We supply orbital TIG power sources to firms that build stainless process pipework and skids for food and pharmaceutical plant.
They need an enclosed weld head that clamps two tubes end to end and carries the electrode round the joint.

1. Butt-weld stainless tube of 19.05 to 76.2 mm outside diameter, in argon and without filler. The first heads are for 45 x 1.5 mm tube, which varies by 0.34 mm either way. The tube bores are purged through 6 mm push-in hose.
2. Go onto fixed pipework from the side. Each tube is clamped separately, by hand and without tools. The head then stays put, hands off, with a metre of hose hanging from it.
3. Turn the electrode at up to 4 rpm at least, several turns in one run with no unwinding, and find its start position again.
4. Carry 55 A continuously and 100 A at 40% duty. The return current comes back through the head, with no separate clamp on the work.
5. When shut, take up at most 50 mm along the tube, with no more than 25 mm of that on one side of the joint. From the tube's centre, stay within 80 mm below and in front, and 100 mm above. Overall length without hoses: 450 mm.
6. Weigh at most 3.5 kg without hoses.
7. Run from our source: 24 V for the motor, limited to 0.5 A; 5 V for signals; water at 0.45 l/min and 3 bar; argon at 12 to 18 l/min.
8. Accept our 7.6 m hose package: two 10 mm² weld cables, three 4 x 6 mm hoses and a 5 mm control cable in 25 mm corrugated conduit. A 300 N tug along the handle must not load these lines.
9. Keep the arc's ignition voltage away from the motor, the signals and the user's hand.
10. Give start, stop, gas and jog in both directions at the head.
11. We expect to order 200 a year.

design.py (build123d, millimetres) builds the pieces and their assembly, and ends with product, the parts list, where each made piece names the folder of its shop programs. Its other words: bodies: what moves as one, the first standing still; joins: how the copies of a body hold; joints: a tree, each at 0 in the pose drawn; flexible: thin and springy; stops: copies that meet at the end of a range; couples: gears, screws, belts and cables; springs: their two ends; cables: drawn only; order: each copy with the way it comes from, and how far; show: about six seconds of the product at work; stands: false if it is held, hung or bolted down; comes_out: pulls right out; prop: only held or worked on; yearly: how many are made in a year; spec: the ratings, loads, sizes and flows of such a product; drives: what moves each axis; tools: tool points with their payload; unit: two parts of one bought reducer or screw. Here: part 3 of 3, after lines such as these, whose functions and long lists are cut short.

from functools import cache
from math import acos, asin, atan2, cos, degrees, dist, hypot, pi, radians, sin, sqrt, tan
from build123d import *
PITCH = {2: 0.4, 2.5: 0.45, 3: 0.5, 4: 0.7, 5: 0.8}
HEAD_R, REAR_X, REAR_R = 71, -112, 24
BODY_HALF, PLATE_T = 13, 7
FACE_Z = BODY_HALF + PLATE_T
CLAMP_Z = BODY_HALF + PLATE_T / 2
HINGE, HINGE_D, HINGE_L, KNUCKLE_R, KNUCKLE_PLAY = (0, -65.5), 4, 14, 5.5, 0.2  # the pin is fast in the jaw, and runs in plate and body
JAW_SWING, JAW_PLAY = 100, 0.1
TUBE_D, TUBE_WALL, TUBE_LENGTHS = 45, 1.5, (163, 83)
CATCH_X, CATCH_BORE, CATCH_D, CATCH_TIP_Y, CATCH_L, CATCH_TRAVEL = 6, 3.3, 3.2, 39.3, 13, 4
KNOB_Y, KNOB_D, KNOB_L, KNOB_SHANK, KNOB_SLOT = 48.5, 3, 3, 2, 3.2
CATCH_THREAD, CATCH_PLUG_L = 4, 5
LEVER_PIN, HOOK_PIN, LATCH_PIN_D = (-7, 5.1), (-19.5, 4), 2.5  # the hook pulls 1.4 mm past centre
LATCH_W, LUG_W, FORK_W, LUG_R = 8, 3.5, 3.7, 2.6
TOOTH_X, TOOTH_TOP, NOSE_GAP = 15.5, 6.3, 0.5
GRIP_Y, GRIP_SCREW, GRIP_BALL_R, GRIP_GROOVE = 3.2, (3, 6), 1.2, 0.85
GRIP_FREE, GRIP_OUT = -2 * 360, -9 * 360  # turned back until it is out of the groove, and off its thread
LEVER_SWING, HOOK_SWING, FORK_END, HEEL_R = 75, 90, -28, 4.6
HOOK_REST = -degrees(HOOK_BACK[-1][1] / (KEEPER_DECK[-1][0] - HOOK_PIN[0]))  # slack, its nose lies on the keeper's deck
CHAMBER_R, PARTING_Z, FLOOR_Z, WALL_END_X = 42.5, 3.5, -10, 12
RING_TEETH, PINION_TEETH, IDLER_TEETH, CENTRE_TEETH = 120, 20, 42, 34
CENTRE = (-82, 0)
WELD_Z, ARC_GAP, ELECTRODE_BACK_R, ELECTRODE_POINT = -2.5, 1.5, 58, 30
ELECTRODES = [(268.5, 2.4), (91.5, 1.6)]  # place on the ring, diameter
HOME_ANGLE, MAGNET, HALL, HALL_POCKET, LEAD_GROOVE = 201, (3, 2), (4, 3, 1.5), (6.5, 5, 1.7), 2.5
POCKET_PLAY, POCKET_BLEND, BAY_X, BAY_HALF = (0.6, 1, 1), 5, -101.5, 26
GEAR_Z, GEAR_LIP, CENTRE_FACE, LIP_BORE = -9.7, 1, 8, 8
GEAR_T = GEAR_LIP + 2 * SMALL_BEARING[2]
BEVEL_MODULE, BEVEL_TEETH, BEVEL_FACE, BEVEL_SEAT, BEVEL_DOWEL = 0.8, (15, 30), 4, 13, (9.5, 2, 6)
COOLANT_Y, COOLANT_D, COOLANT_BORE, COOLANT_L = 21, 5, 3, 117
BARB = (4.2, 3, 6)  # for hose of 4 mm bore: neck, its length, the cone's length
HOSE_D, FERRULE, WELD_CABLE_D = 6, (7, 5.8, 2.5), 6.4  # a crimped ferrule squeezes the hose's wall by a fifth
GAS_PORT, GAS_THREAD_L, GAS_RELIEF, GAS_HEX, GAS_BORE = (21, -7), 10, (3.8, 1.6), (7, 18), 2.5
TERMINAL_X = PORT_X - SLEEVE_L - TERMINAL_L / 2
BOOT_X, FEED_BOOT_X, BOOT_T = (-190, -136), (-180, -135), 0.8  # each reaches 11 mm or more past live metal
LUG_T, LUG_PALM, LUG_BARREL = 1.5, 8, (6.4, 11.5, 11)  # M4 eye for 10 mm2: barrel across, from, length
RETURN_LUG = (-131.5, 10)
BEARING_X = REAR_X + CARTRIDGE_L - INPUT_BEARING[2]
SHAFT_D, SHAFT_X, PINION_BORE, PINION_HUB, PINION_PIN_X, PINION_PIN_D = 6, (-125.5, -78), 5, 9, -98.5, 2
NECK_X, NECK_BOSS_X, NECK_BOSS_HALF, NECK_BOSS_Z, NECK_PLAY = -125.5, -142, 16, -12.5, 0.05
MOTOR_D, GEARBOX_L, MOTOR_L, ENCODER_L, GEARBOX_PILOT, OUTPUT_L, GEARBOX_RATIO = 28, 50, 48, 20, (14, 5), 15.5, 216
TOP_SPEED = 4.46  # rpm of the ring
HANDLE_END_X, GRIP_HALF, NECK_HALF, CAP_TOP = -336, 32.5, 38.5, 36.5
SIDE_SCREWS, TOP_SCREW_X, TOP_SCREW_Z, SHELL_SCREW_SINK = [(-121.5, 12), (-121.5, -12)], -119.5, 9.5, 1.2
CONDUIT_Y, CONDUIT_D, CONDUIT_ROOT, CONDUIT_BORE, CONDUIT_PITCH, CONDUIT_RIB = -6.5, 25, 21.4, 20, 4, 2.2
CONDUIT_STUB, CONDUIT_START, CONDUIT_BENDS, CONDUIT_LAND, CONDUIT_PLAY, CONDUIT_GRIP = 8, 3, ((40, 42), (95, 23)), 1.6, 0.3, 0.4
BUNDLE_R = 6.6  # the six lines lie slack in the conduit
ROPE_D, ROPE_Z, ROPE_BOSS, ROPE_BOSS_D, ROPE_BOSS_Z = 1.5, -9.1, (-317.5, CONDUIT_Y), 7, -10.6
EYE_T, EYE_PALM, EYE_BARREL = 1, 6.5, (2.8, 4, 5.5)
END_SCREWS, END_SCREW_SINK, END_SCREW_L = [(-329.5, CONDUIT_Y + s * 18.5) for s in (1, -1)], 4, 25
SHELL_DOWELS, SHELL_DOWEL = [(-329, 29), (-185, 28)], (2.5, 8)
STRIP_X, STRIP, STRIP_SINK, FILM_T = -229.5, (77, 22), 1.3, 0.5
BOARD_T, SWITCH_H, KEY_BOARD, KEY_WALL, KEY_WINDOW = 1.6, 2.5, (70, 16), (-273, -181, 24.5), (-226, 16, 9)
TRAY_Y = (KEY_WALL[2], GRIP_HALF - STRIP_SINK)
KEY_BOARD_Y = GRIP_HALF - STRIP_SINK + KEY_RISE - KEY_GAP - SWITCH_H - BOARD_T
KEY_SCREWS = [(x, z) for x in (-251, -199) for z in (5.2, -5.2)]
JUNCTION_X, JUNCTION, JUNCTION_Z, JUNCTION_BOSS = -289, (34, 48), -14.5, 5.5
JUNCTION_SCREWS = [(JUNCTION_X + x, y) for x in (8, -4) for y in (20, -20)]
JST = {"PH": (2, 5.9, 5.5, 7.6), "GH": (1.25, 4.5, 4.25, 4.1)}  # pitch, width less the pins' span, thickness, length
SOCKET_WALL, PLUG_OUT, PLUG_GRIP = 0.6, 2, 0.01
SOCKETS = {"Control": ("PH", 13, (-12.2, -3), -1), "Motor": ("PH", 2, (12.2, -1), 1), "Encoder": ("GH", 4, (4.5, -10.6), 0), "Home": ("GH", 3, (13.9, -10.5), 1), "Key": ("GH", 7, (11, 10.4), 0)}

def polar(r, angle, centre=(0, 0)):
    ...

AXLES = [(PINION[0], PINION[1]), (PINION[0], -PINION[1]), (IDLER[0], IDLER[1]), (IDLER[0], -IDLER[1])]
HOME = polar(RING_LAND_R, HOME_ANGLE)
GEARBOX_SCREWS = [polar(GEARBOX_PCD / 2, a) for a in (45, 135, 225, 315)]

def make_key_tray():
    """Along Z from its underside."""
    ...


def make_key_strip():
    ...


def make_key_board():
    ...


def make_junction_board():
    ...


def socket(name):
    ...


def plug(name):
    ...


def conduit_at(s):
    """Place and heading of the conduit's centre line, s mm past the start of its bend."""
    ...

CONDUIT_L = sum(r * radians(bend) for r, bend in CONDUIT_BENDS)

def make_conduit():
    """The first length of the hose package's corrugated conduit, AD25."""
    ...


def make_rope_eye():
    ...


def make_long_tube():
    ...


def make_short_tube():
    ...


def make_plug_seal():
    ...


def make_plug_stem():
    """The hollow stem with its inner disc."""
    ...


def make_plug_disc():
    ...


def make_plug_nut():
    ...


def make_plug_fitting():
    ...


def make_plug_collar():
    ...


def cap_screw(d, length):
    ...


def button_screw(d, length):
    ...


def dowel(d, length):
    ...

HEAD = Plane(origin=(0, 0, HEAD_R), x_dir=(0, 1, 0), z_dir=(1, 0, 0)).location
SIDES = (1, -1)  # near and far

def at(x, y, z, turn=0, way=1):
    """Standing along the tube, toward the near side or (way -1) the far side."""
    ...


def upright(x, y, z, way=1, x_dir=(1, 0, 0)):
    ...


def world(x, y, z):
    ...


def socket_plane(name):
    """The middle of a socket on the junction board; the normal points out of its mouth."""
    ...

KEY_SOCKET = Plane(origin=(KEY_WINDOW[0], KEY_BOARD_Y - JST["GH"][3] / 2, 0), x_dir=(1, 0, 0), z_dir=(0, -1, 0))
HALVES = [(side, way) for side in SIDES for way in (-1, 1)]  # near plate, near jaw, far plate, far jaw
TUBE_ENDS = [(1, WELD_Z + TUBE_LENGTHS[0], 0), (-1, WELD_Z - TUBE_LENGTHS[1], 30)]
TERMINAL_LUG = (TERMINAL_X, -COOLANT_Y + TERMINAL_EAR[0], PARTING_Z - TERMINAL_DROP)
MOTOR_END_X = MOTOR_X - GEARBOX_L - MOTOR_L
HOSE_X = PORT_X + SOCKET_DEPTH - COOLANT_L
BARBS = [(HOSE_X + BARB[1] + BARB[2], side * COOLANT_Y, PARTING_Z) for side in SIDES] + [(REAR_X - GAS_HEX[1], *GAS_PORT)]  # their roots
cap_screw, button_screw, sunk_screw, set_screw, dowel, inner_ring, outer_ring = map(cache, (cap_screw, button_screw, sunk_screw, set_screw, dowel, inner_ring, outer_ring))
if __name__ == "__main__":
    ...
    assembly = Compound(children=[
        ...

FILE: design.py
        *[upright(TOP_SCREW_X, way * (NECK_HALF - SHELL_SCREW_SINK), side * TOP_SCREW_Z, way) * button_screw(2.5, 6) for way in SIDES for side in SIDES],  # Shell screw
        *[at(*p, FACE_Z - END_SCREW_SINK) * cap_screw(3, END_SCREW_L) for p in END_SCREWS],  # End screw
        *[at(*p, -SHELL_DOWEL[1] / 2) * dowel(*SHELL_DOWEL) for p in SHELL_DOWELS],  # Shell dowel
        upright(STRIP_X, TRAY_Y[0], 0) * make_key_tray(),  # Key tray-1
        upright(STRIP_X, KEY_BOARD_Y, 0) * make_key_board(),  # Key board-1
        upright(STRIP_X, TRAY_Y[1], 0) * make_key_strip(),  # Key strip-1
        at(JUNCTION_X, 0, JUNCTION_Z) * make_junction_board(),  # Junction board-1
        *[upright(x, KEY_BOARD_Y + BOARD_T, z) * button_screw(2, 4) for x, z in KEY_SCREWS],  # Board screw
        *[at(*p, JUNCTION_Z + BOARD_T) * button_screw(2, 4) for p in JUNCTION_SCREWS],  # Board screw
        HEAD * socket_plane("Control").location * socket("Control"),  # Control socket-1
        HEAD * socket_plane("Control").location * plug("Control"),  # Control plug-1
        HEAD * socket_plane("Motor").location * socket("Motor"),  # Motor socket-1
        HEAD * socket_plane("Motor").location * plug("Motor"),  # Motor plug-1
        HEAD * socket_plane("Encoder").location * socket("Encoder"),  # Encoder socket-1
        HEAD * socket_plane("Encoder").location * plug("Encoder"),  # Encoder plug-1
        HEAD * socket_plane("Home").location * socket("Home"),  # Home socket-1
        HEAD * socket_plane("Home").location * plug("Home"),  # Home plug-1
        HEAD * socket_plane("Key").location * socket("Key"),  # Key socket-1
        HEAD * socket_plane("Key").location * plug("Key"),  # Key plug-1
        HEAD * KEY_SOCKET.location * socket("Key"),  # Key socket-2
        HEAD * KEY_SOCKET.location * plug("Key"),  # Key plug-2
        HEAD * make_conduit(),  # Conduit-1
        at(*ROPE_BOSS, ROPE_BOSS_Z) * make_rope_eye(),  # Rope eye-1
        at(*ROPE_BOSS, ROPE_BOSS_Z + EYE_T) * button_screw(3, 6),  # Rope screw-1
        at(0, 0, WELD_Z) * make_long_tube(),  # Long tube-1
        at(0, 0, WELD_Z, way=-1) * make_short_tube(),  # Short tube-1
        *[at(0, 0, z, turn, way) * make_plug_seal() for way, z, turn in TUBE_ENDS],  # Plug seal
        *[at(0, 0, z, turn, way) * make_plug_stem() for way, z, turn in TUBE_ENDS],  # Plug stem
        *[at(0, 0, z, turn, way) * make_plug_disc() for way, z, turn in TUBE_ENDS],  # Plug disc
        *[at(0, 0, z, turn, way) * make_plug_nut() for way, z, turn in TUBE_ENDS],  # Plug nut
        *[at(0, 0, z, turn, way) * make_plug_fitting() for way, z, turn in TUBE_ENDS],  # Plug fitting
        *[at(0, 0, z, turn, way) * make_plug_collar() for way, z, turn in TUBE_ENDS],  # Plug collar
    ])


# ================================================================ product
def copies(name, *numbers):
    """Name-1 to Name-n, or with several numbers just those."""
    return [f"{name}-{n}" for n in (range(1, numbers[0] + 1) if len(numbers) == 1 else numbers)]


def made(name, material, finish, **more):
    return {name: {"folder": name.lower().replace(" ", "_"), "material": material, "finish": finish, **more}}


def thread(male, d, start, end):
    return {"male": male, "d": d, "pitch": PITCH[d], "from": list(start), "to": list(end)}


def put(names, way=None, travel=40, **more):
    """A step of the assembly; way is given about the tube axis, like the pieces."""
    return {"put": names.split(", ") if isinstance(names, str) else names, **({"from": [way[2], way[0], way[1]], "travel": travel} if way else {}), **more}


def group(name, *steps):
    return {"group": name, "steps": list(steps)}


def hinge(name, on, point, z=0, axis=(1, 0, 0), **more):
    return {"name": name, "type": "hinge", "on": on, "moves": name, "at": world(*point, z), "axis": list(axis), **more}


def latches(lever, hook):
    return {"move": {f"{name} {joint}": angle for name in ("near", "far") for joint, angle in (("lever", lever), ("hook", hook))}, "seconds": 0.3}


def cable(d, finish, *points):
    """Each point is x, y, z and the way that the cable runs there."""
    return {"d": d, "finish": finish, "through": [["frame", world(*p[:3]), [p[5], p[3], p[4]] if len(p) > 3 else [0, -1, 0]] for p in points]}


def plug_end(name, shift=0, plane=None, way=-1):
    """Where a lead goes into its plug (way -1) or comes out of it."""
    plane = plane or socket_plane(name)
    return (*plane.from_local_coords((shift, 0, JST[SOCKETS[name][0]][3] / 2 + PLUG_OUT)), *(plane.z_dir * way))


def bundle(angle, r=BUNDLE_R):
    """A line's place in the conduit."""
    across, z = polar(r, angle)
    places = [conduit_at(s) for s in (-CONDUIT_STUB, 0, *(CONDUIT_L * k / 5 for k in range(1, 6)))]
    return [(*polar(across, way - 90, point), z, *polar(1, way), 0) for point, way in places]


NEAR, FAR, NOSE, REAR, UP, DOWN = (0, 0, 1), (0, 0, -1), (1, 0, 0), (-1, 0, 0), (0, 1, 0), (0, -1, 0)
CLAMPS = [("near", "Near", 1, 1, NEAR, FAR), ("far", "Far", 2, -1, FAR, NEAR)]  # name, piece, copy, side, outward, inward
GEARS = [("upper pinion", "Pinion-1"), ("lower pinion", "Pinion-2"), ("upper idler", "Idler-1"), ("lower idler", "Idler-2")]
CATCHES = [("near plate catch", "frame", "Near plate-1"), ("near jaw catch", "near jaw", "Near jaw-1"), ("far plate catch", "frame", "Far plate-1"), ("far jaw catch", "far jaw", "Far jaw-1")]
HOSES = [("feed", "Coolant tube-1"), ("return", "Coolant tube-2"), ("gas", "Gas nipple-1")]
UNLATCH = [(0, 0), (20, 13), (55, 38), (60, 85)]  # lever and hook: over centre, out of the groove, swung clear
MOTOR_UNIT = ["Gearbox-1", "Gearbox output-1", "Motor stator-1", "Motor rotor-1", "Encoder-1", "Encoder disc-1"]
PLUG_UNIT = ["Plug seal", "Plug stem", "Plug disc", "Plug nut", "Plug fitting", "Plug collar"]
ALUMINIUM, STAINLESS, STRONG = "aluminium 6061-T6", "stainless steel 303", "stainless steel 420"
LAMINATE = "phenolic laminate"
ANODISED, GREEN = "#6a6863 anodised aluminium", "#b9cdb0 plastic"
GEARMOTOR = "DC motor 28 mm 24 V 15 W with planetary gearbox 216:1, cross-drilled shaft and optical encoder"
PURGE_PLUG = "expanding purge plug for 42 mm bore with 6 mm push-in fitting"
BEVEL_PAIR = "hardened bevel gear module 0.8, "

product = {
    "name": "Orbital tube welding head",
    "yearly": 200,
    "pieces": {
        **made("Body", LAMINATE, GREEN, threads=[thread(False, 5, (REAR_X, *GAS_PORT), (BAY_X, *GAS_PORT))]),
        **made("Cover", LAMINATE, GREEN), **made("Jaw insert", LAMINATE, GREEN),
        **made("Near plate", ALUMINIUM, ANODISED), **made("Far plate", ALUMINIUM, ANODISED),
        **made("Near jaw", ALUMINIUM, ANODISED), **made("Far jaw", ALUMINIUM, ANODISED),
        **made("Near shell", ALUMINIUM, ANODISED), **made("Far shell", ALUMINIUM, ANODISED),
        **made("Collet", ALUMINIUM, "aluminium"), **made("Neck block", ALUMINIUM, "aluminium"), **made("Motor plate", ALUMINIUM, "aluminium"),
        **made("Catch", STAINLESS, "stainless steel"), **made("Catch knob", STAINLESS, "stainless steel"), **made("Catch spring", "stainless steel 304", "stainless steel"),
        **made("Latch base", STRONG, "stainless steel"), **made("Keeper", STRONG, "stainless steel"),
        **made("Lever", STRONG, "stainless steel"), **made("Hook", "maraging steel 300", "steel"),  # aged after milling, then lacquered
        **made("Gear ring", "phosphor bronze", "bronze"), **made("Guide shoe", "PTFE", "white plastic"),
        **made("Plunger", STAINLESS, "stainless steel"), **made("Plunger spring", "stainless steel 304", "stainless steel"),
        **made("Contact ring", "copper", "copper"), **made("Contact lid", "copper", "copper"), **made("Coolant tube", "copper", "copper"),
        **made("Terminal", "copper", "copper"),
        **made("Gas nipple", "brass C360", "brass", threads=[thread(True, 5, (0, 0, -GAS_RELIEF[1]), (0, 0, -GAS_THREAD_L))]),
        **made("Pinion", STAINLESS, "stainless steel"), **made("Idler", "acetal (POM)", "white plastic"), **made("Centre gear", STAINLESS, "stainless steel"),
        **made("Axle", STAINLESS, "stainless steel"), **made("Spacer", "brass C360", "brass"), **made("Centre post", "phosphor bronze", "bronze"),
        **made("Input shaft", STRONG, "stainless steel"), **made("Cartridge", LAMINATE, GREEN), **made("Coupler", "acetal (POM)", "white plastic"),
        **made("Key tray", "PC", "black plastic"), **made("Key strip", "PC", "black plastic"), **made("Key board", "FR4", "green plastic"), **made("Junction board", "FR4", "green plastic"),
        "Gearbox": {"bought": GEARMOTOR, "finish": "steel", "grams": 105, "threads": [thread(False, 2.5, (*p, 0), (*p, -6.5)) for p in GEARBOX_SCREWS]},
        "Gearbox output": {"bought": GEARMOTOR, "finish": "steel", "grams": 70},
        "Motor stator": {"bought": GEARMOTOR, "finish": "zinc steel", "grams": 95},
        "Motor rotor": {"bought": GEARMOTOR, "finish": "copper", "grams": 40},
        "Encoder": {"bought": GEARMOTOR, "finish": "black plastic", "grams": 8},
        "Encoder disc": {"bought": GEARMOTOR, "finish": "stainless steel", "grams": 2},
        "Bevel wheel": {"bought": BEVEL_PAIR + "30 teeth, bore 13, with pin hole", "material": "stainless steel 420", "finish": "stainless steel", "grams": 7},
        "Bevel pinion": {"bought": BEVEL_PAIR + "15 teeth, bore 5, with pin hole", "material": "stainless steel 420", "finish": "stainless steel", "grams": 5},
        "Gear bearing inner": {"bought": "BEARING 684"}, "Gear bearing outer": {"bought": "BEARING 684"},
        "Input bearing inner": {"bought": "BEARING 685"}, "Input bearing outer": {"bought": "BEARING 685"},
        "Electrode": {"bought": "ceriated tungsten electrode 2.4 x 34, ground to 30 degrees", "finish": "steel"},
        "Home magnet": {"bought": "samarium-cobalt disc magnet 3 x 2", "finish": "steel", "grams": 0.12},
        "Home sensor": {"bought": "Hall switch 5 V 5 mA, flat package with lead", "finish": "black plastic", "grams": 0.2},
        "Seal cord": {"bought": "FKM round cord 1.2 mm", "material": "rubber FKM", "finish": "black rubber", "grams": 0.4},
        "Lens": {"bought": "welding filter glass shade 10, 24 x 9 x 1.5", "material": "glass", "finish": "#14281c plastic", "grams": 0.8},

        "Grip screw": {"bought": "ball-ended set screw M3 x 6 with nylon patch", "material": "stainless steel 420", "finish": "stainless steel", "grams": 0.2,
                       "threads": [thread(True, GRIP_SCREW[0], (0, 0, 0), (0, 0, GRIP_SCREW[0] / 2 - GRIP_SCREW[1]))]},
        "Cable lug": {"bought": "tubular cable lug 10 mm2 M4", "material": "copper", "finish": "copper", "grams": 3},
        "Tube sleeve": {"bought": "PTFE tube 5 x 7, 88 long", "material": "PTFE", "finish": "white plastic", "grams": 3.5},
        "Terminal boot": {"bought": "polyolefin heat-shrink sleeve 24/8, 54 long", "material": "HDPE", "finish": "black plastic", "grams": 2.3},
        "Feed boot": {"bought": "polyolefin heat-shrink sleeve 12/4, 45 long", "material": "HDPE", "finish": "black plastic", "grams": 0.9},
        "Thrust shim": {"bought": "brass shim ring 6 x 12 x 0.3", "material": "brass", "finish": "brass", "grams": 0.2},
        "Hose end": {"bought": "EPDM hose 4 x 6", "material": "rubber EPDM", "finish": "black rubber", "grams": 0.2},
        "Hose ferrule": {"bought": "crimp ferrule for 6 mm hose", "material": "brass", "finish": "brass", "grams": 0.2},
        "Rope eye": {"bought": "M3 eye, swaged on stainless wire rope 1.5 mm 7 x 7, breaking load 1.2 kN", "material": "stainless steel 304", "finish": "stainless steel", "grams": 0.5},
        **{f"{name} {half}": {"bought": f"JST {series} {half}, {poles} poles", "material": "PA6", "finish": "white plastic", "grams": 0.04 * poles}
           for name, (series, poles, *_) in SOCKETS.items() for half in ("socket", "plug")},
        "Conduit": {"bought": "corrugated conduit AD25", "material": "PA6", "finish": "black plastic", "grams": 10, "flexible": True},
        "Long tube": {"bought": "stainless tube 45 x 1.5 x 163", "material": "stainless steel 304", "finish": "stainless steel", "grams": 267, "prop": True},
        "Short tube": {"bought": "stainless tube 45 x 1.5 x 83", "material": "stainless steel 304", "finish": "stainless steel", "grams": 133, "prop": True},
        "Plug seal": {"bought": PURGE_PLUG, "material": "rubber", "finish": "black rubber", "grams": 13},
        "Plug stem": {"bought": PURGE_PLUG, "material": "PA6", "finish": "white plastic", "grams": 22},
        "Plug disc": {"bought": PURGE_PLUG, "material": "PA6", "finish": "white plastic", "grams": 5},
        "Plug nut": {"bought": PURGE_PLUG, "material": "PA6", "finish": "white plastic", "grams": 4},
        "Plug fitting": {"bought": PURGE_PLUG, "material": "brass", "finish": "brass", "grams": 14},
        "Plug collar": {"bought": PURGE_PLUG, "material": "acetal (POM)", "finish": "#1565e0 plastic", "grams": 0.4},
        "Pinion pin": {"bought": "spring pin ISO 8752 2 x 8", "material": "stainless spring steel 301", "finish": "stainless steel"},
        "Guide screw": {"bought": "ISO10642 M2x6", "material": "PA6", "finish": "white plastic"},
        **{name: {"bought": f"hardened dowel pin ISO 8734 C1 {d} x {length}", "material": STRONG, "finish": "stainless steel"}
           for name, d, length in (("Hinge pin", HINGE_D, HINGE_L), ("Latch pin", LATCH_PIN_D, LATCH_W))},
        # Motor and gearbox screws and catch plugs go in with thread locker
        **{name: {"bought": size, "finish": "stainless steel"} for name, size in {
            "Cover screw": "ISO4762 M2.5x12", "Plate screw": "ISO4762 M3x10", "Insert screw": "ISO4762 M2x10", "Neck screw": "ISO4762 M2.5x20",
            "Motor screw": "ISO4762 M2.5x8", "End screw": "ISO4762 M3x25", "Gearbox screw": "ISO10642 M2.5x8", "Shell screw": "ISO7380 M2.5x6",
            "Rope screw": "ISO7380 M3x6", "Lug screw": "ISO7380 M4x8", "Lock washer": "DIN137 M4", "Board screw": "ISO7045 M2x4", "Electrode screw": "ISO4026 M3x4",
            "Catch plug": "ISO4026 M4x4", "Body dowel": "ISO2338 4x35", "Collet pin": "ISO2338 3x6", "Shell dowel": "ISO2338 2.5x8",
            "Wheel dowel": "ISO2338 2x6", "Coupler pin": "ISO2338 2x12"}.items()},
    },
    "bodies": {
        "frame": [],  # the plungers in it rise 0.8 mm while the ring's gap passes, and the keys bend
        "ring": ["Gear ring-1", "Electrode-1", "Electrode screw-1", "Home magnet-1"],
        **{name: [gear, *copies("Gear bearing outer", 2 * k + 1, 2 * k + 2)] for k, (name, gear) in enumerate(GEARS)},
        "centre gear": ["Centre gear-1", "Bevel wheel-1", "Wheel dowel-1"],
        "input shaft": ["Input shaft-1", "Bevel pinion-1", "Pinion pin-1", "Input bearing inner-1", "Coupler-1", *copies("Coupler pin", 2), "Gearbox output-1"],
        "rotor": ["Motor rotor-1", "Encoder disc-1"],
        **{f"{name} jaw": [f"{piece} jaw-1", f"Jaw insert-{n}", f"Lens-{n}", f"Keeper-{n}", f"Hinge pin-{n}", *copies("Insert screw", 2 * n - 1, 2 * n),
                           *(f"{part}-{2 * n}" for part in ("Collet", "Collet pin", "Catch spring", "Catch plug"))] for name, piece, n, *_ in CLAMPS},
        **{f"{name} lever": [f"Lever-{n}", *copies("Latch pin", 2 * n - 1, 2 * n)] for name, _, n, *_ in CLAMPS},
        **{f"{name} hook": [f"Hook-{n}"] for name, _, n, *_ in CLAMPS},
        **{f"{name} grip": [f"Grip screw-{n}"] for name, _, n, *_ in CLAMPS},
        **{name: [f"Catch-{k}", f"Catch knob-{k}"] for k, (name, *_) in enumerate(CATCHES, 1)},
    },
    "joins": [
        # The contact face is lapped flat after brazing
        *([part, "Contact ring-1", "braze"] for part in ("Contact lid-1", *copies("Coolant tube", 2))),
        *([part, "Body-1", "glue"] for part in copies("Body dowel", 2)),
        *([ring, gear, "press"] for k, (_, gear) in enumerate(GEARS) for ring in copies("Gear bearing outer", 2 * k + 1, 2 * k + 2)),
        ["Input bearing outer-1", "Cartridge-1", "press"],
        *([part, "Input shaft-1", "press"] for part in ("Input bearing inner-1", "Pinion pin-1", "Coupler pin-1")),
        ["Coupler pin-2", "Gearbox output-1", "press"], ["Bevel wheel-1", "Centre gear-1", "glue"], ["Wheel dowel-1", "Centre gear-1", "press"],
        ["Home magnet-1", "Gear ring-1", "glue"], ["Home sensor-1", "Body-1", "glue"], ["Terminal-1", "Coolant tube-2", "solder"], ["Key strip-1", "Key tray-1", "glue"],
        ["Terminal boot-1", "Terminal-1", "press"], *(["Feed boot-1", part, "press"] for part in ("Tube sleeve-1", "Hose ferrule-1")),  # they are shrunk on
        ["Conduit-1", "Far shell-1", "clamp"],
        *(join for n, (_, barb) in enumerate(HOSES, 1) for join in ([f"Hose end-{n}", barb, "press"], [f"Hose ferrule-{n}", f"Hose end-{n}", "crimp"])),
        *([pin, "Far shell-1", "press"] for pin in copies("Shell dowel", 2)),
        # The plugs hold by friction ribs (PH) or a latch (GH), and come out by hand
        *(join for name, n, on in [*((name, 1, "Junction") for name in SOCKETS), ("Key", 2, "Key")] for join in (
            [f"{name} socket-{n}", f"{on} board-1", "solder"], [f"{name} plug-{n}", f"{name} socket-{n}", "press"])),
        *(join for _, piece, n, *_ in CLAMPS for join in (
            [f"Hinge pin-{n}", f"{piece} jaw-1", "press"], [f"Latch base-{n}", f"{piece} plate-1", "press"], [f"Keeper-{n}", f"{piece} jaw-1", "press"],
            [f"Latch pin-{2 * n - 1}", f"Lever-{n}", "press"], [f"Latch pin-{2 * n}", f"Lever-{n}", "press"],
            [f"Lens-{n}", f"Jaw insert-{n}", "glue"])),
        *(join for k, (*_, seat) in enumerate(CATCHES, 1) for join in ([f"Collet pin-{k}", seat, "press"], [f"Catch knob-{k}", f"Catch-{k}", "glue"])),
        # The latches clamp each tube between its two collet halves, and each wing nut spreads its seal in the tube
        ["Long tube-1", "Collet-1", "rests"], ["Short tube-1", "Collet-3", "rests"],
        ["Plug seal-1", "Long tube-1", "rests"], ["Plug seal-2", "Short tube-1", "rests"],
    ],
    "joints": [
        hinge("ring", "frame", (0, 0), WELD_Z),
        *(hinge(name, "frame", point, GEAR_Z + GEAR_T / 2) for (name, _), point in zip(GEARS, AXLES)),
        hinge("centre gear", "frame", CENTRE, GEAR_Z + GEAR_T / 2),
        hinge("input shaft", "frame", ((BEARING_X + SHAFT_X[1]) / 2, 0), PARTING_Z, (0, 1, 0)),
        hinge("rotor", "frame", (MOTOR_END_X + MOTOR_L / 2, 0), PARTING_Z, (0, 1, 0)),
        # In use the lever's first 60 degrees free the hook, and the grip screw is set only once for a size of tube.
        # Shut, the hook's spring keeps the lever past centre, the screw in its groove and the jaw on the tube, with no hand on them
        *(joint for name, piece, n, side, *_ in CLAMPS for joint in (
            hinge(f"{name} lever", "frame", (LEVER_PIN[0], HEAD_R + LEVER_PIN[1]), side * CLAMP_Z, (-1, 0, 0), range=[0, LEVER_SWING], after={f"{name} hook": HOOK_SWING}, holds_by="hand"),
            hinge(f"{name} hook", f"{name} lever", (HOOK_PIN[0], HEAD_R + HOOK_PIN[1]), side * CLAMP_Z, range=[HOOK_REST, HOOK_SWING], after={f"{name} grip": GRIP_FREE}, holds_by="hand"),
            {"name": f"{name} grip", "type": "screw", "on": f"{name} hook", "moves": f"{name} grip", "at": world(TOOTH_X + GRIP_SCREW[1] / 2, HEAD_R + GRIP_Y, side * CLAMP_Z),
             "axis": [0, -1, 0], "pitch": PITCH[GRIP_SCREW[0]], "range": [GRIP_OUT, 0], "comes_out": True},
            hinge(f"{name} jaw", "frame", HINGE, side * CLAMP_Z, (-1, 0, 0), range=[0, JAW_SWING], after={f"{name} hook": HOOK_SWING}, holds_by="hand", lifted=True))),
        *({"name": name, "type": "slide", "on": on, "moves": name, "at": world(way * CATCH_X, KNOB_Y, side * CLAMP_Z), "axis": [0, 0, 1], "range": [0, CATCH_TRAVEL]}
          for (name, on, _), (side, way) in zip(CATCHES, HALVES)),
    ],
    "stops": [
        *(stop for name, piece, n, *_ in CLAMPS for stop in (
            {"joint": f"{name} jaw", "at": JAW_SWING, "between": [f"{piece} jaw-1", f"{piece} plate-1"]},
            {"joint": f"{name} lever", "at": 0, "between": [f"Lever-{n}", f"Latch base-{n}"]},
            {"joint": f"{name} lever", "at": LEVER_SWING, "between": [f"Lever-{n}", f"Latch base-{n}"]},
            {"joint": f"{name} grip", "at": 0, "between": [f"Grip screw-{n}", f"Keeper-{n}"]},
            {"joint": f"{name} hook", "at": HOOK_REST, "between": [f"Hook-{n}", f"Keeper-{n}"]},
            {"joint": f"{name} hook", "at": HOOK_SWING, "between": [f"Hook-{n}", f"Lever-{n}"]})),
        *({"joint": name, "at": end, "between": [f"Catch knob-{k}", seat]} for k, (name, _, seat) in enumerate(CATCHES, 1) for end in (0, CATCH_TRAVEL)),
    ],
    # The centre gear drives the lower idler too, and each pinion runs free while the ring's gap passes it
    "couples": [
        *(couple for n, half in ((1, "upper"), (2, "lower")) for couple in (
            {"follows": f"{half} pinion", "drive": "ring", "ratio": -RING_TEETH / PINION_TEETH, "between": [f"Pinion-{n}", "Gear ring-1"]},
            {"follows": f"{half} idler", "drive": f"{half} pinion", "ratio": -PINION_TEETH / IDLER_TEETH, "between": [f"Idler-{n}", f"Pinion-{n}"]})),
        {"follows": "centre gear", "drive": "upper idler", "ratio": -IDLER_TEETH / CENTRE_TEETH, "between": ["Centre gear-1", "Idler-1"]},
        {"follows": "input shaft", "drive": "centre gear", "ratio": -BEVEL_TEETH[1] / BEVEL_TEETH[0], "between": ["Bevel pinion-1", "Bevel wheel-1"]},
        {"follows": "rotor", "drive": "input shaft", "ratio": GEARBOX_RATIO, "between": ["Motor rotor-1", "Gearbox output-1"], "unit": True},
    ],
    # The driver's limit of 0.5 A gives 12 mN m at the motor and, through 1525:1 at 55%, 10 N m at the ring.
    "drives": [{"joint": "ring", "by": ["Motor stator-1", "Motor rotor-1"], "rated": 6, "peak": 10, "speed": 6 * TOP_SPEED, "brake": False}],
    "tools": [{"on": "Electrode-1", "at": world(*polar(TUBE_D / 2 + ARC_GAP, ELECTRODES[0][0]), WELD_Z), "payload_kg": 0}],
    "springs": [{"copy": f"Catch spring-{k}", "from": [name, world(way * CATCH_X, CATCH_TIP_Y + CATCH_L, side * CLAMP_Z)], "to": [on, world(way * CATCH_X, HEAD_R - CATCH_PLUG_L, side * CLAMP_Z)]}
                for k, ((name, on, _), (side, way)) in enumerate(zip(CATCHES, HALVES), 1)],
    # All supplies come from the welding power source, whose emergency stop cuts the arc and the motor's driver.
    # Weld, 55 A steady and 100 A at 40%: electrode cable (10 mm2, silicone), terminal, coolant tube, contact ring, gear ring, electrode;
    #   back through tube, collets, plates and neck block to the return cable (the same), which also earths all metal that a hand can touch.
    # Motor, 24 V, 0.9 A rated and 0.5 A at the driver's limit: control cable, junction board J1 and J2, motor lead.
    # Signals, 5 V and 50 mA: control cable with its screen on pole 13 of J1; encoder lead at J3, home sensor lead at J4, key lead at J5 (start, gas, stop, two hold-to-run jog keys).
    # The gear train touches neither pole of the weld: acetal idlers part it from the ring, cartridge and coupler from the work.
    # Coolant, 0.45 l/min: feed hose, contact ring, return hose. Argon, 12 to 18 l/min: gas hose, nipple, gear pocket, chamber.
    "cables": [
        cable(WELD_CABLE_D, "red rubber", *((x, TERMINAL_LUG[1] - LUG_T, TERMINAL_LUG[2]) for x in (TERMINAL_X - 20, BOOT_X[0])), (-240, -23, 1), (-285, -23, 2), *bundle(180)),
        cable(WELD_CABLE_D, "black rubber", (RETURN_LUG[0] - 20, RETURN_LUG[1], NECK_BOSS_Z - LUG_T), (-160, RETURN_LUG[1], NECK_BOSS_Z - LUG_T), (-205, -7, -14, -1, -0.45, 0), (-250, -20, -9), (-278, -20, -7), (-301, -15, -4, -1, 0.35, 0), *bundle(240)),
        cable(HOSE_D, "blue rubber", (HOSE_X, *BARBS[0][1:]), (FEED_BOOT_X[0], *BARBS[0][1:]), (-215, 19.5, 11), (-262, 19.5, 11), *bundle(60)),
        cable(HOSE_D, "red rubber", (HOSE_X, *BARBS[1][1:]), (BOOT_X[0], *BARBS[1][1:]), (-225, -20, 11), (-275, -20, 11), *bundle(120)),
        cable(HOSE_D, "black rubber", (BARBS[2][0] - BARB[1] - BARB[2], *GAS_PORT), (-240, *GAS_PORT), (-280, 21, -1), *bundle(0)),
        cable(5, "grey rubber", plug_end("Control", -3, way=1), *bundle(300)),
        cable(ROPE_D, "stainless steel", (ROPE_BOSS[0] - EYE_BARREL[1] - 2, CONDUIT_Y, ROPE_BOSS_Z + EYE_T), *bundle(270, -ROPE_Z)),
        *(cable(1.6, colour, (MOTOR_END_X - 4, 3 * side, PARTING_Z - 12), (MOTOR_END_X - ENCODER_L + 1, 1.5 * side, -11.2), plug_end("Motor", side)) for side, colour in ((1, "red rubber"), (-1, "black rubber"))),
        cable(2, "grey rubber", (MOTOR_END_X - ENCODER_L, -6, 3.5), (-274, -9, 3.5), plug_end("Encoder")),
        cable(1.5, "grey rubber", (HOME[0] - HALL[0] / 2, HOME[1], -BODY_HALF + 0.9), (REAR_X, HOME[1], -BODY_HALF + 0.9), (NECK_X - 1, HOME[1], -BODY_HALF + 0.9), (-146, HOME[1], -16), (-240, HOME[1], -16), plug_end("Home")),
        # The key lead: six cores in one sleeve, and the ground wire beside it
        *(cable(d, colour, plug_end("Key", pole, KEY_SOCKET, 1), (KEY_WINDOW[0] - 9, 15.1, z), (-266, 15.1, 2 + z), plug_end("Key", pole)) for d, colour, pole, z in ((2, "grey rubber", 0, 0), (0.8, "black rubber", 3.75, 2))),
    ],
    "order": [
        group("contact", put("Contact ring-1"), put("Contact lid-1", NEAR), put(copies("Coolant tube", 2), REAR),
              put(copies("Tube sleeve", 2), REAR, 120), put("Terminal-1", REAR)),
        group("ring", put("Gear ring-1"), put("Home magnet-1", FAR), put("Electrode-1", (*polar(1, ELECTRODES[0][0]), 0), 45), put("Electrode screw-1", FAR)),
        *(group(name, put(gear), *(put([f"Gear bearing inner-{n}", f"Gear bearing outer-{n}"], NEAR) for n in (2 * k + 1, 2 * k + 2))) for k, (name, gear) in enumerate(GEARS)),
        group("centre gear", put("Centre gear-1"), put("Wheel dowel-1", NEAR), put("Bevel wheel-1", NEAR)),
        group("shaft", put("Input shaft-1"), put("Coupler pin-1", UP)),
        group("input", put("Cartridge-1"), put(["Input bearing inner-1", "Input bearing outer-1"], NOSE), put("@shaft", REAR, 65), put("Bevel pinion-1", NOSE), put("Pinion pin-1", UP),
              put("Centre post-1", NOSE), put("@centre gear", FAR), put("Thrust shim-1", FAR)),
        group("motor", put(MOTOR_UNIT), put("Motor plate-1", NOSE), put(copies("Gearbox screw", 4), NOSE), put("Coupler pin-2", NEAR)),
        *(group(f"{name} insert", put(f"Jaw insert-{n}"), put(f"Lens-{n}", NOSE)) for name, _, n, *_ in CLAMPS),
        *(group(seat[:-2].lower(), put(seat), put(f"Collet-{k}", (-way, 0, 0), 60), put(f"Collet pin-{k}", (0, 0, side)), put(f"Catch-{k}", UP), put(f"Catch knob-{k}", (0, 0, side)),
                put(f"Catch spring-{k}", UP), put(f"Catch plug-{k}", UP), put(f"{'Keeper' if way > 0 else 'Latch base'}-{(k + 1) // 2}", (0, 0, side)),
                *[put(f"@{name.split()[0]} insert", (0, 0, -side)), put(copies("Insert screw", k - 1, k), (0, 0, side)), put(f"Hinge pin-{k // 2}", (0, 0, side))] * (way > 0))
          for k, ((name, _, seat), (side, way)) in enumerate(zip(CATCHES, HALVES), 1)),
        *(group(f"{name} latch", put(f"Lever-{n}"), put(f"Hook-{n}", UP), put(f"Latch pin-{2 * n}", out)) for name, _, n, _, out, _ in CLAMPS),
        # Each ferrule is crimped while the pliers have room all round it: the gas hose's at the bench, the coolant hoses' before the motor goes in
        *(group(name, put(f"Hose end-{n}"), put(f"Hose ferrule-{n}", NOSE)) for n, (name, _) in enumerate(HOSES, 1)),
        group("gas line", put("Gas nipple-1"), put("@gas", REAR)),
        group("junction", put("Junction board-1"), put([f"{name} socket-1" for name in SOCKETS], NEAR)),
        group("keys", put("Key board-1"), put("Key socket-2", DOWN)),
        group("keypad", put("Key tray-1"), put("@keys", UP), put(copies("Board screw", 4), UP), put("Key strip-1", UP), put("Key plug-2", DOWN)),
        group("far shell", put("Far shell-1"), put(copies("Shell dowel", 2), NEAR), put("@junction", NEAR), put(copies("Board screw", 5, 6, 7, 8), NEAR)),
        put("Body-1"), put(copies("Axle", 4) + copies("Body dowel", 2), NEAR),
        put(copies("Plunger spring", 6), NEAR), put(copies("Plunger", 6), NEAR), put(copies("Guide shoe", 6), NEAR), put(copies("Guide screw", 6), FAR),
        put("@ring", NEAR), *(put(f"@{name}", NEAR) for name, _ in GEARS), put(copies("Spacer", 4), NEAR),
        put("@input", NEAR), put("@contact", NEAR), put(copies("Seal cord", 2), NEAR), put("Cover-1", NEAR), put(copies("Cover screw", 10), NEAR),
        put("Home sensor-1", FAR),
        *(step for name, _, n, _, out, _ in CLAMPS for step in (
            put(f"@{name} jaw", out), put(f"@{name} plate", out), put(copies("Plate screw", *range(4 * n - 3, 4 * n + 1)), out),
            put(f"@{name} latch", UP), put(f"Latch pin-{2 * n - 1}", out), put(f"Grip screw-{n}", NOSE))),
        put("@gas line", REAR), put("Neck block-1", REAR, 70), put(copies("Neck screw", 4), REAR, 70), put("@feed", REAR), put("@return", REAR),
        put("Coupler-1", REAR, 70), put("@motor", REAR, 70), put(copies("Motor screw", 4), REAR, 140),
        put("Cable lug-1", DOWN), put("Lock washer-1", DOWN), put("Lug screw-1", DOWN), put("Cable lug-2", FAR), put("Lock washer-2", FAR), put("Lug screw-2", FAR),
        put(["Terminal boot-1", "Feed boot-1"], REAR, 140),
        put("@far shell", FAR, 50), *(put(f"{name} plug-1", path=[[0, (JST[series][3] - 0.8) * way, 0]] * abs(way) + [[50, 0, 0]]) for name, (series, *_, way) in SOCKETS.items()),
        put("Rope eye-1", NEAR), put("Rope screw-1", NEAR), put("Conduit-1", NEAR), put("@keypad", NEAR), put("Near shell-1", NEAR), put(copies("End screw", 2), NEAR),
        put(copies("Shell screw", 1, 2), NEAR), put(copies("Shell screw", 3, 4), FAR), put(copies("Shell screw", 5, 6), UP), put(copies("Shell screw", 7, 8), DOWN),
        put("Long tube-1", NEAR, 60), put("Short tube-1", FAR, 60), *(put([f"{part}-{n}" for part in PLUG_UNIT], out) for _, _, n, _, out, _ in CLAMPS),
    ],
    "show": [
        *(latches(*pose) for pose in UNLATCH[1:]),
        {"move": {"near jaw": 60, "far jaw": 60}, "seconds": 0.8},
        {"move": {"ring": 360}, "seconds": 2.2, "steady": True},
        {"move": {"near jaw": 0, "far jaw": 0}, "seconds": 0.8},
        *(latches(*pose) for pose in UNLATCH[-2::-1]),
        {"move": {"ring": 720}, "seconds": 1.2, "steady": True},
    ],
    "stands": False,  # it is held by its handle, and hangs on the tube while it welds
    # The mass is an estimate: 2.8 kg for the head without its 7.6 m of hoses (6.5 kg with them), and 0.5 kg of tube and plugs.
    "spec": {"grams": 3300, "volts": 24, "watts": 15, "loads": [
        {"joint": "ring", "newton_metres": 10},
        *({"on": f"Keeper-{n}", "newtons": 400, "way": [0, -1, 0], "at": world(TOOTH_X, HEAD_R + GRIP_Y, side * CLAMP_Z)} for _, _, n, side, *_ in CLAMPS)], "flows": [
        {"of": "water", "bar": 3, "in": world(HOSE_X + 2, COOLANT_Y, PARTING_Z), "out": world(HOSE_X + 2, -COOLANT_Y, PARTING_Z), "bore": 2}]},
}
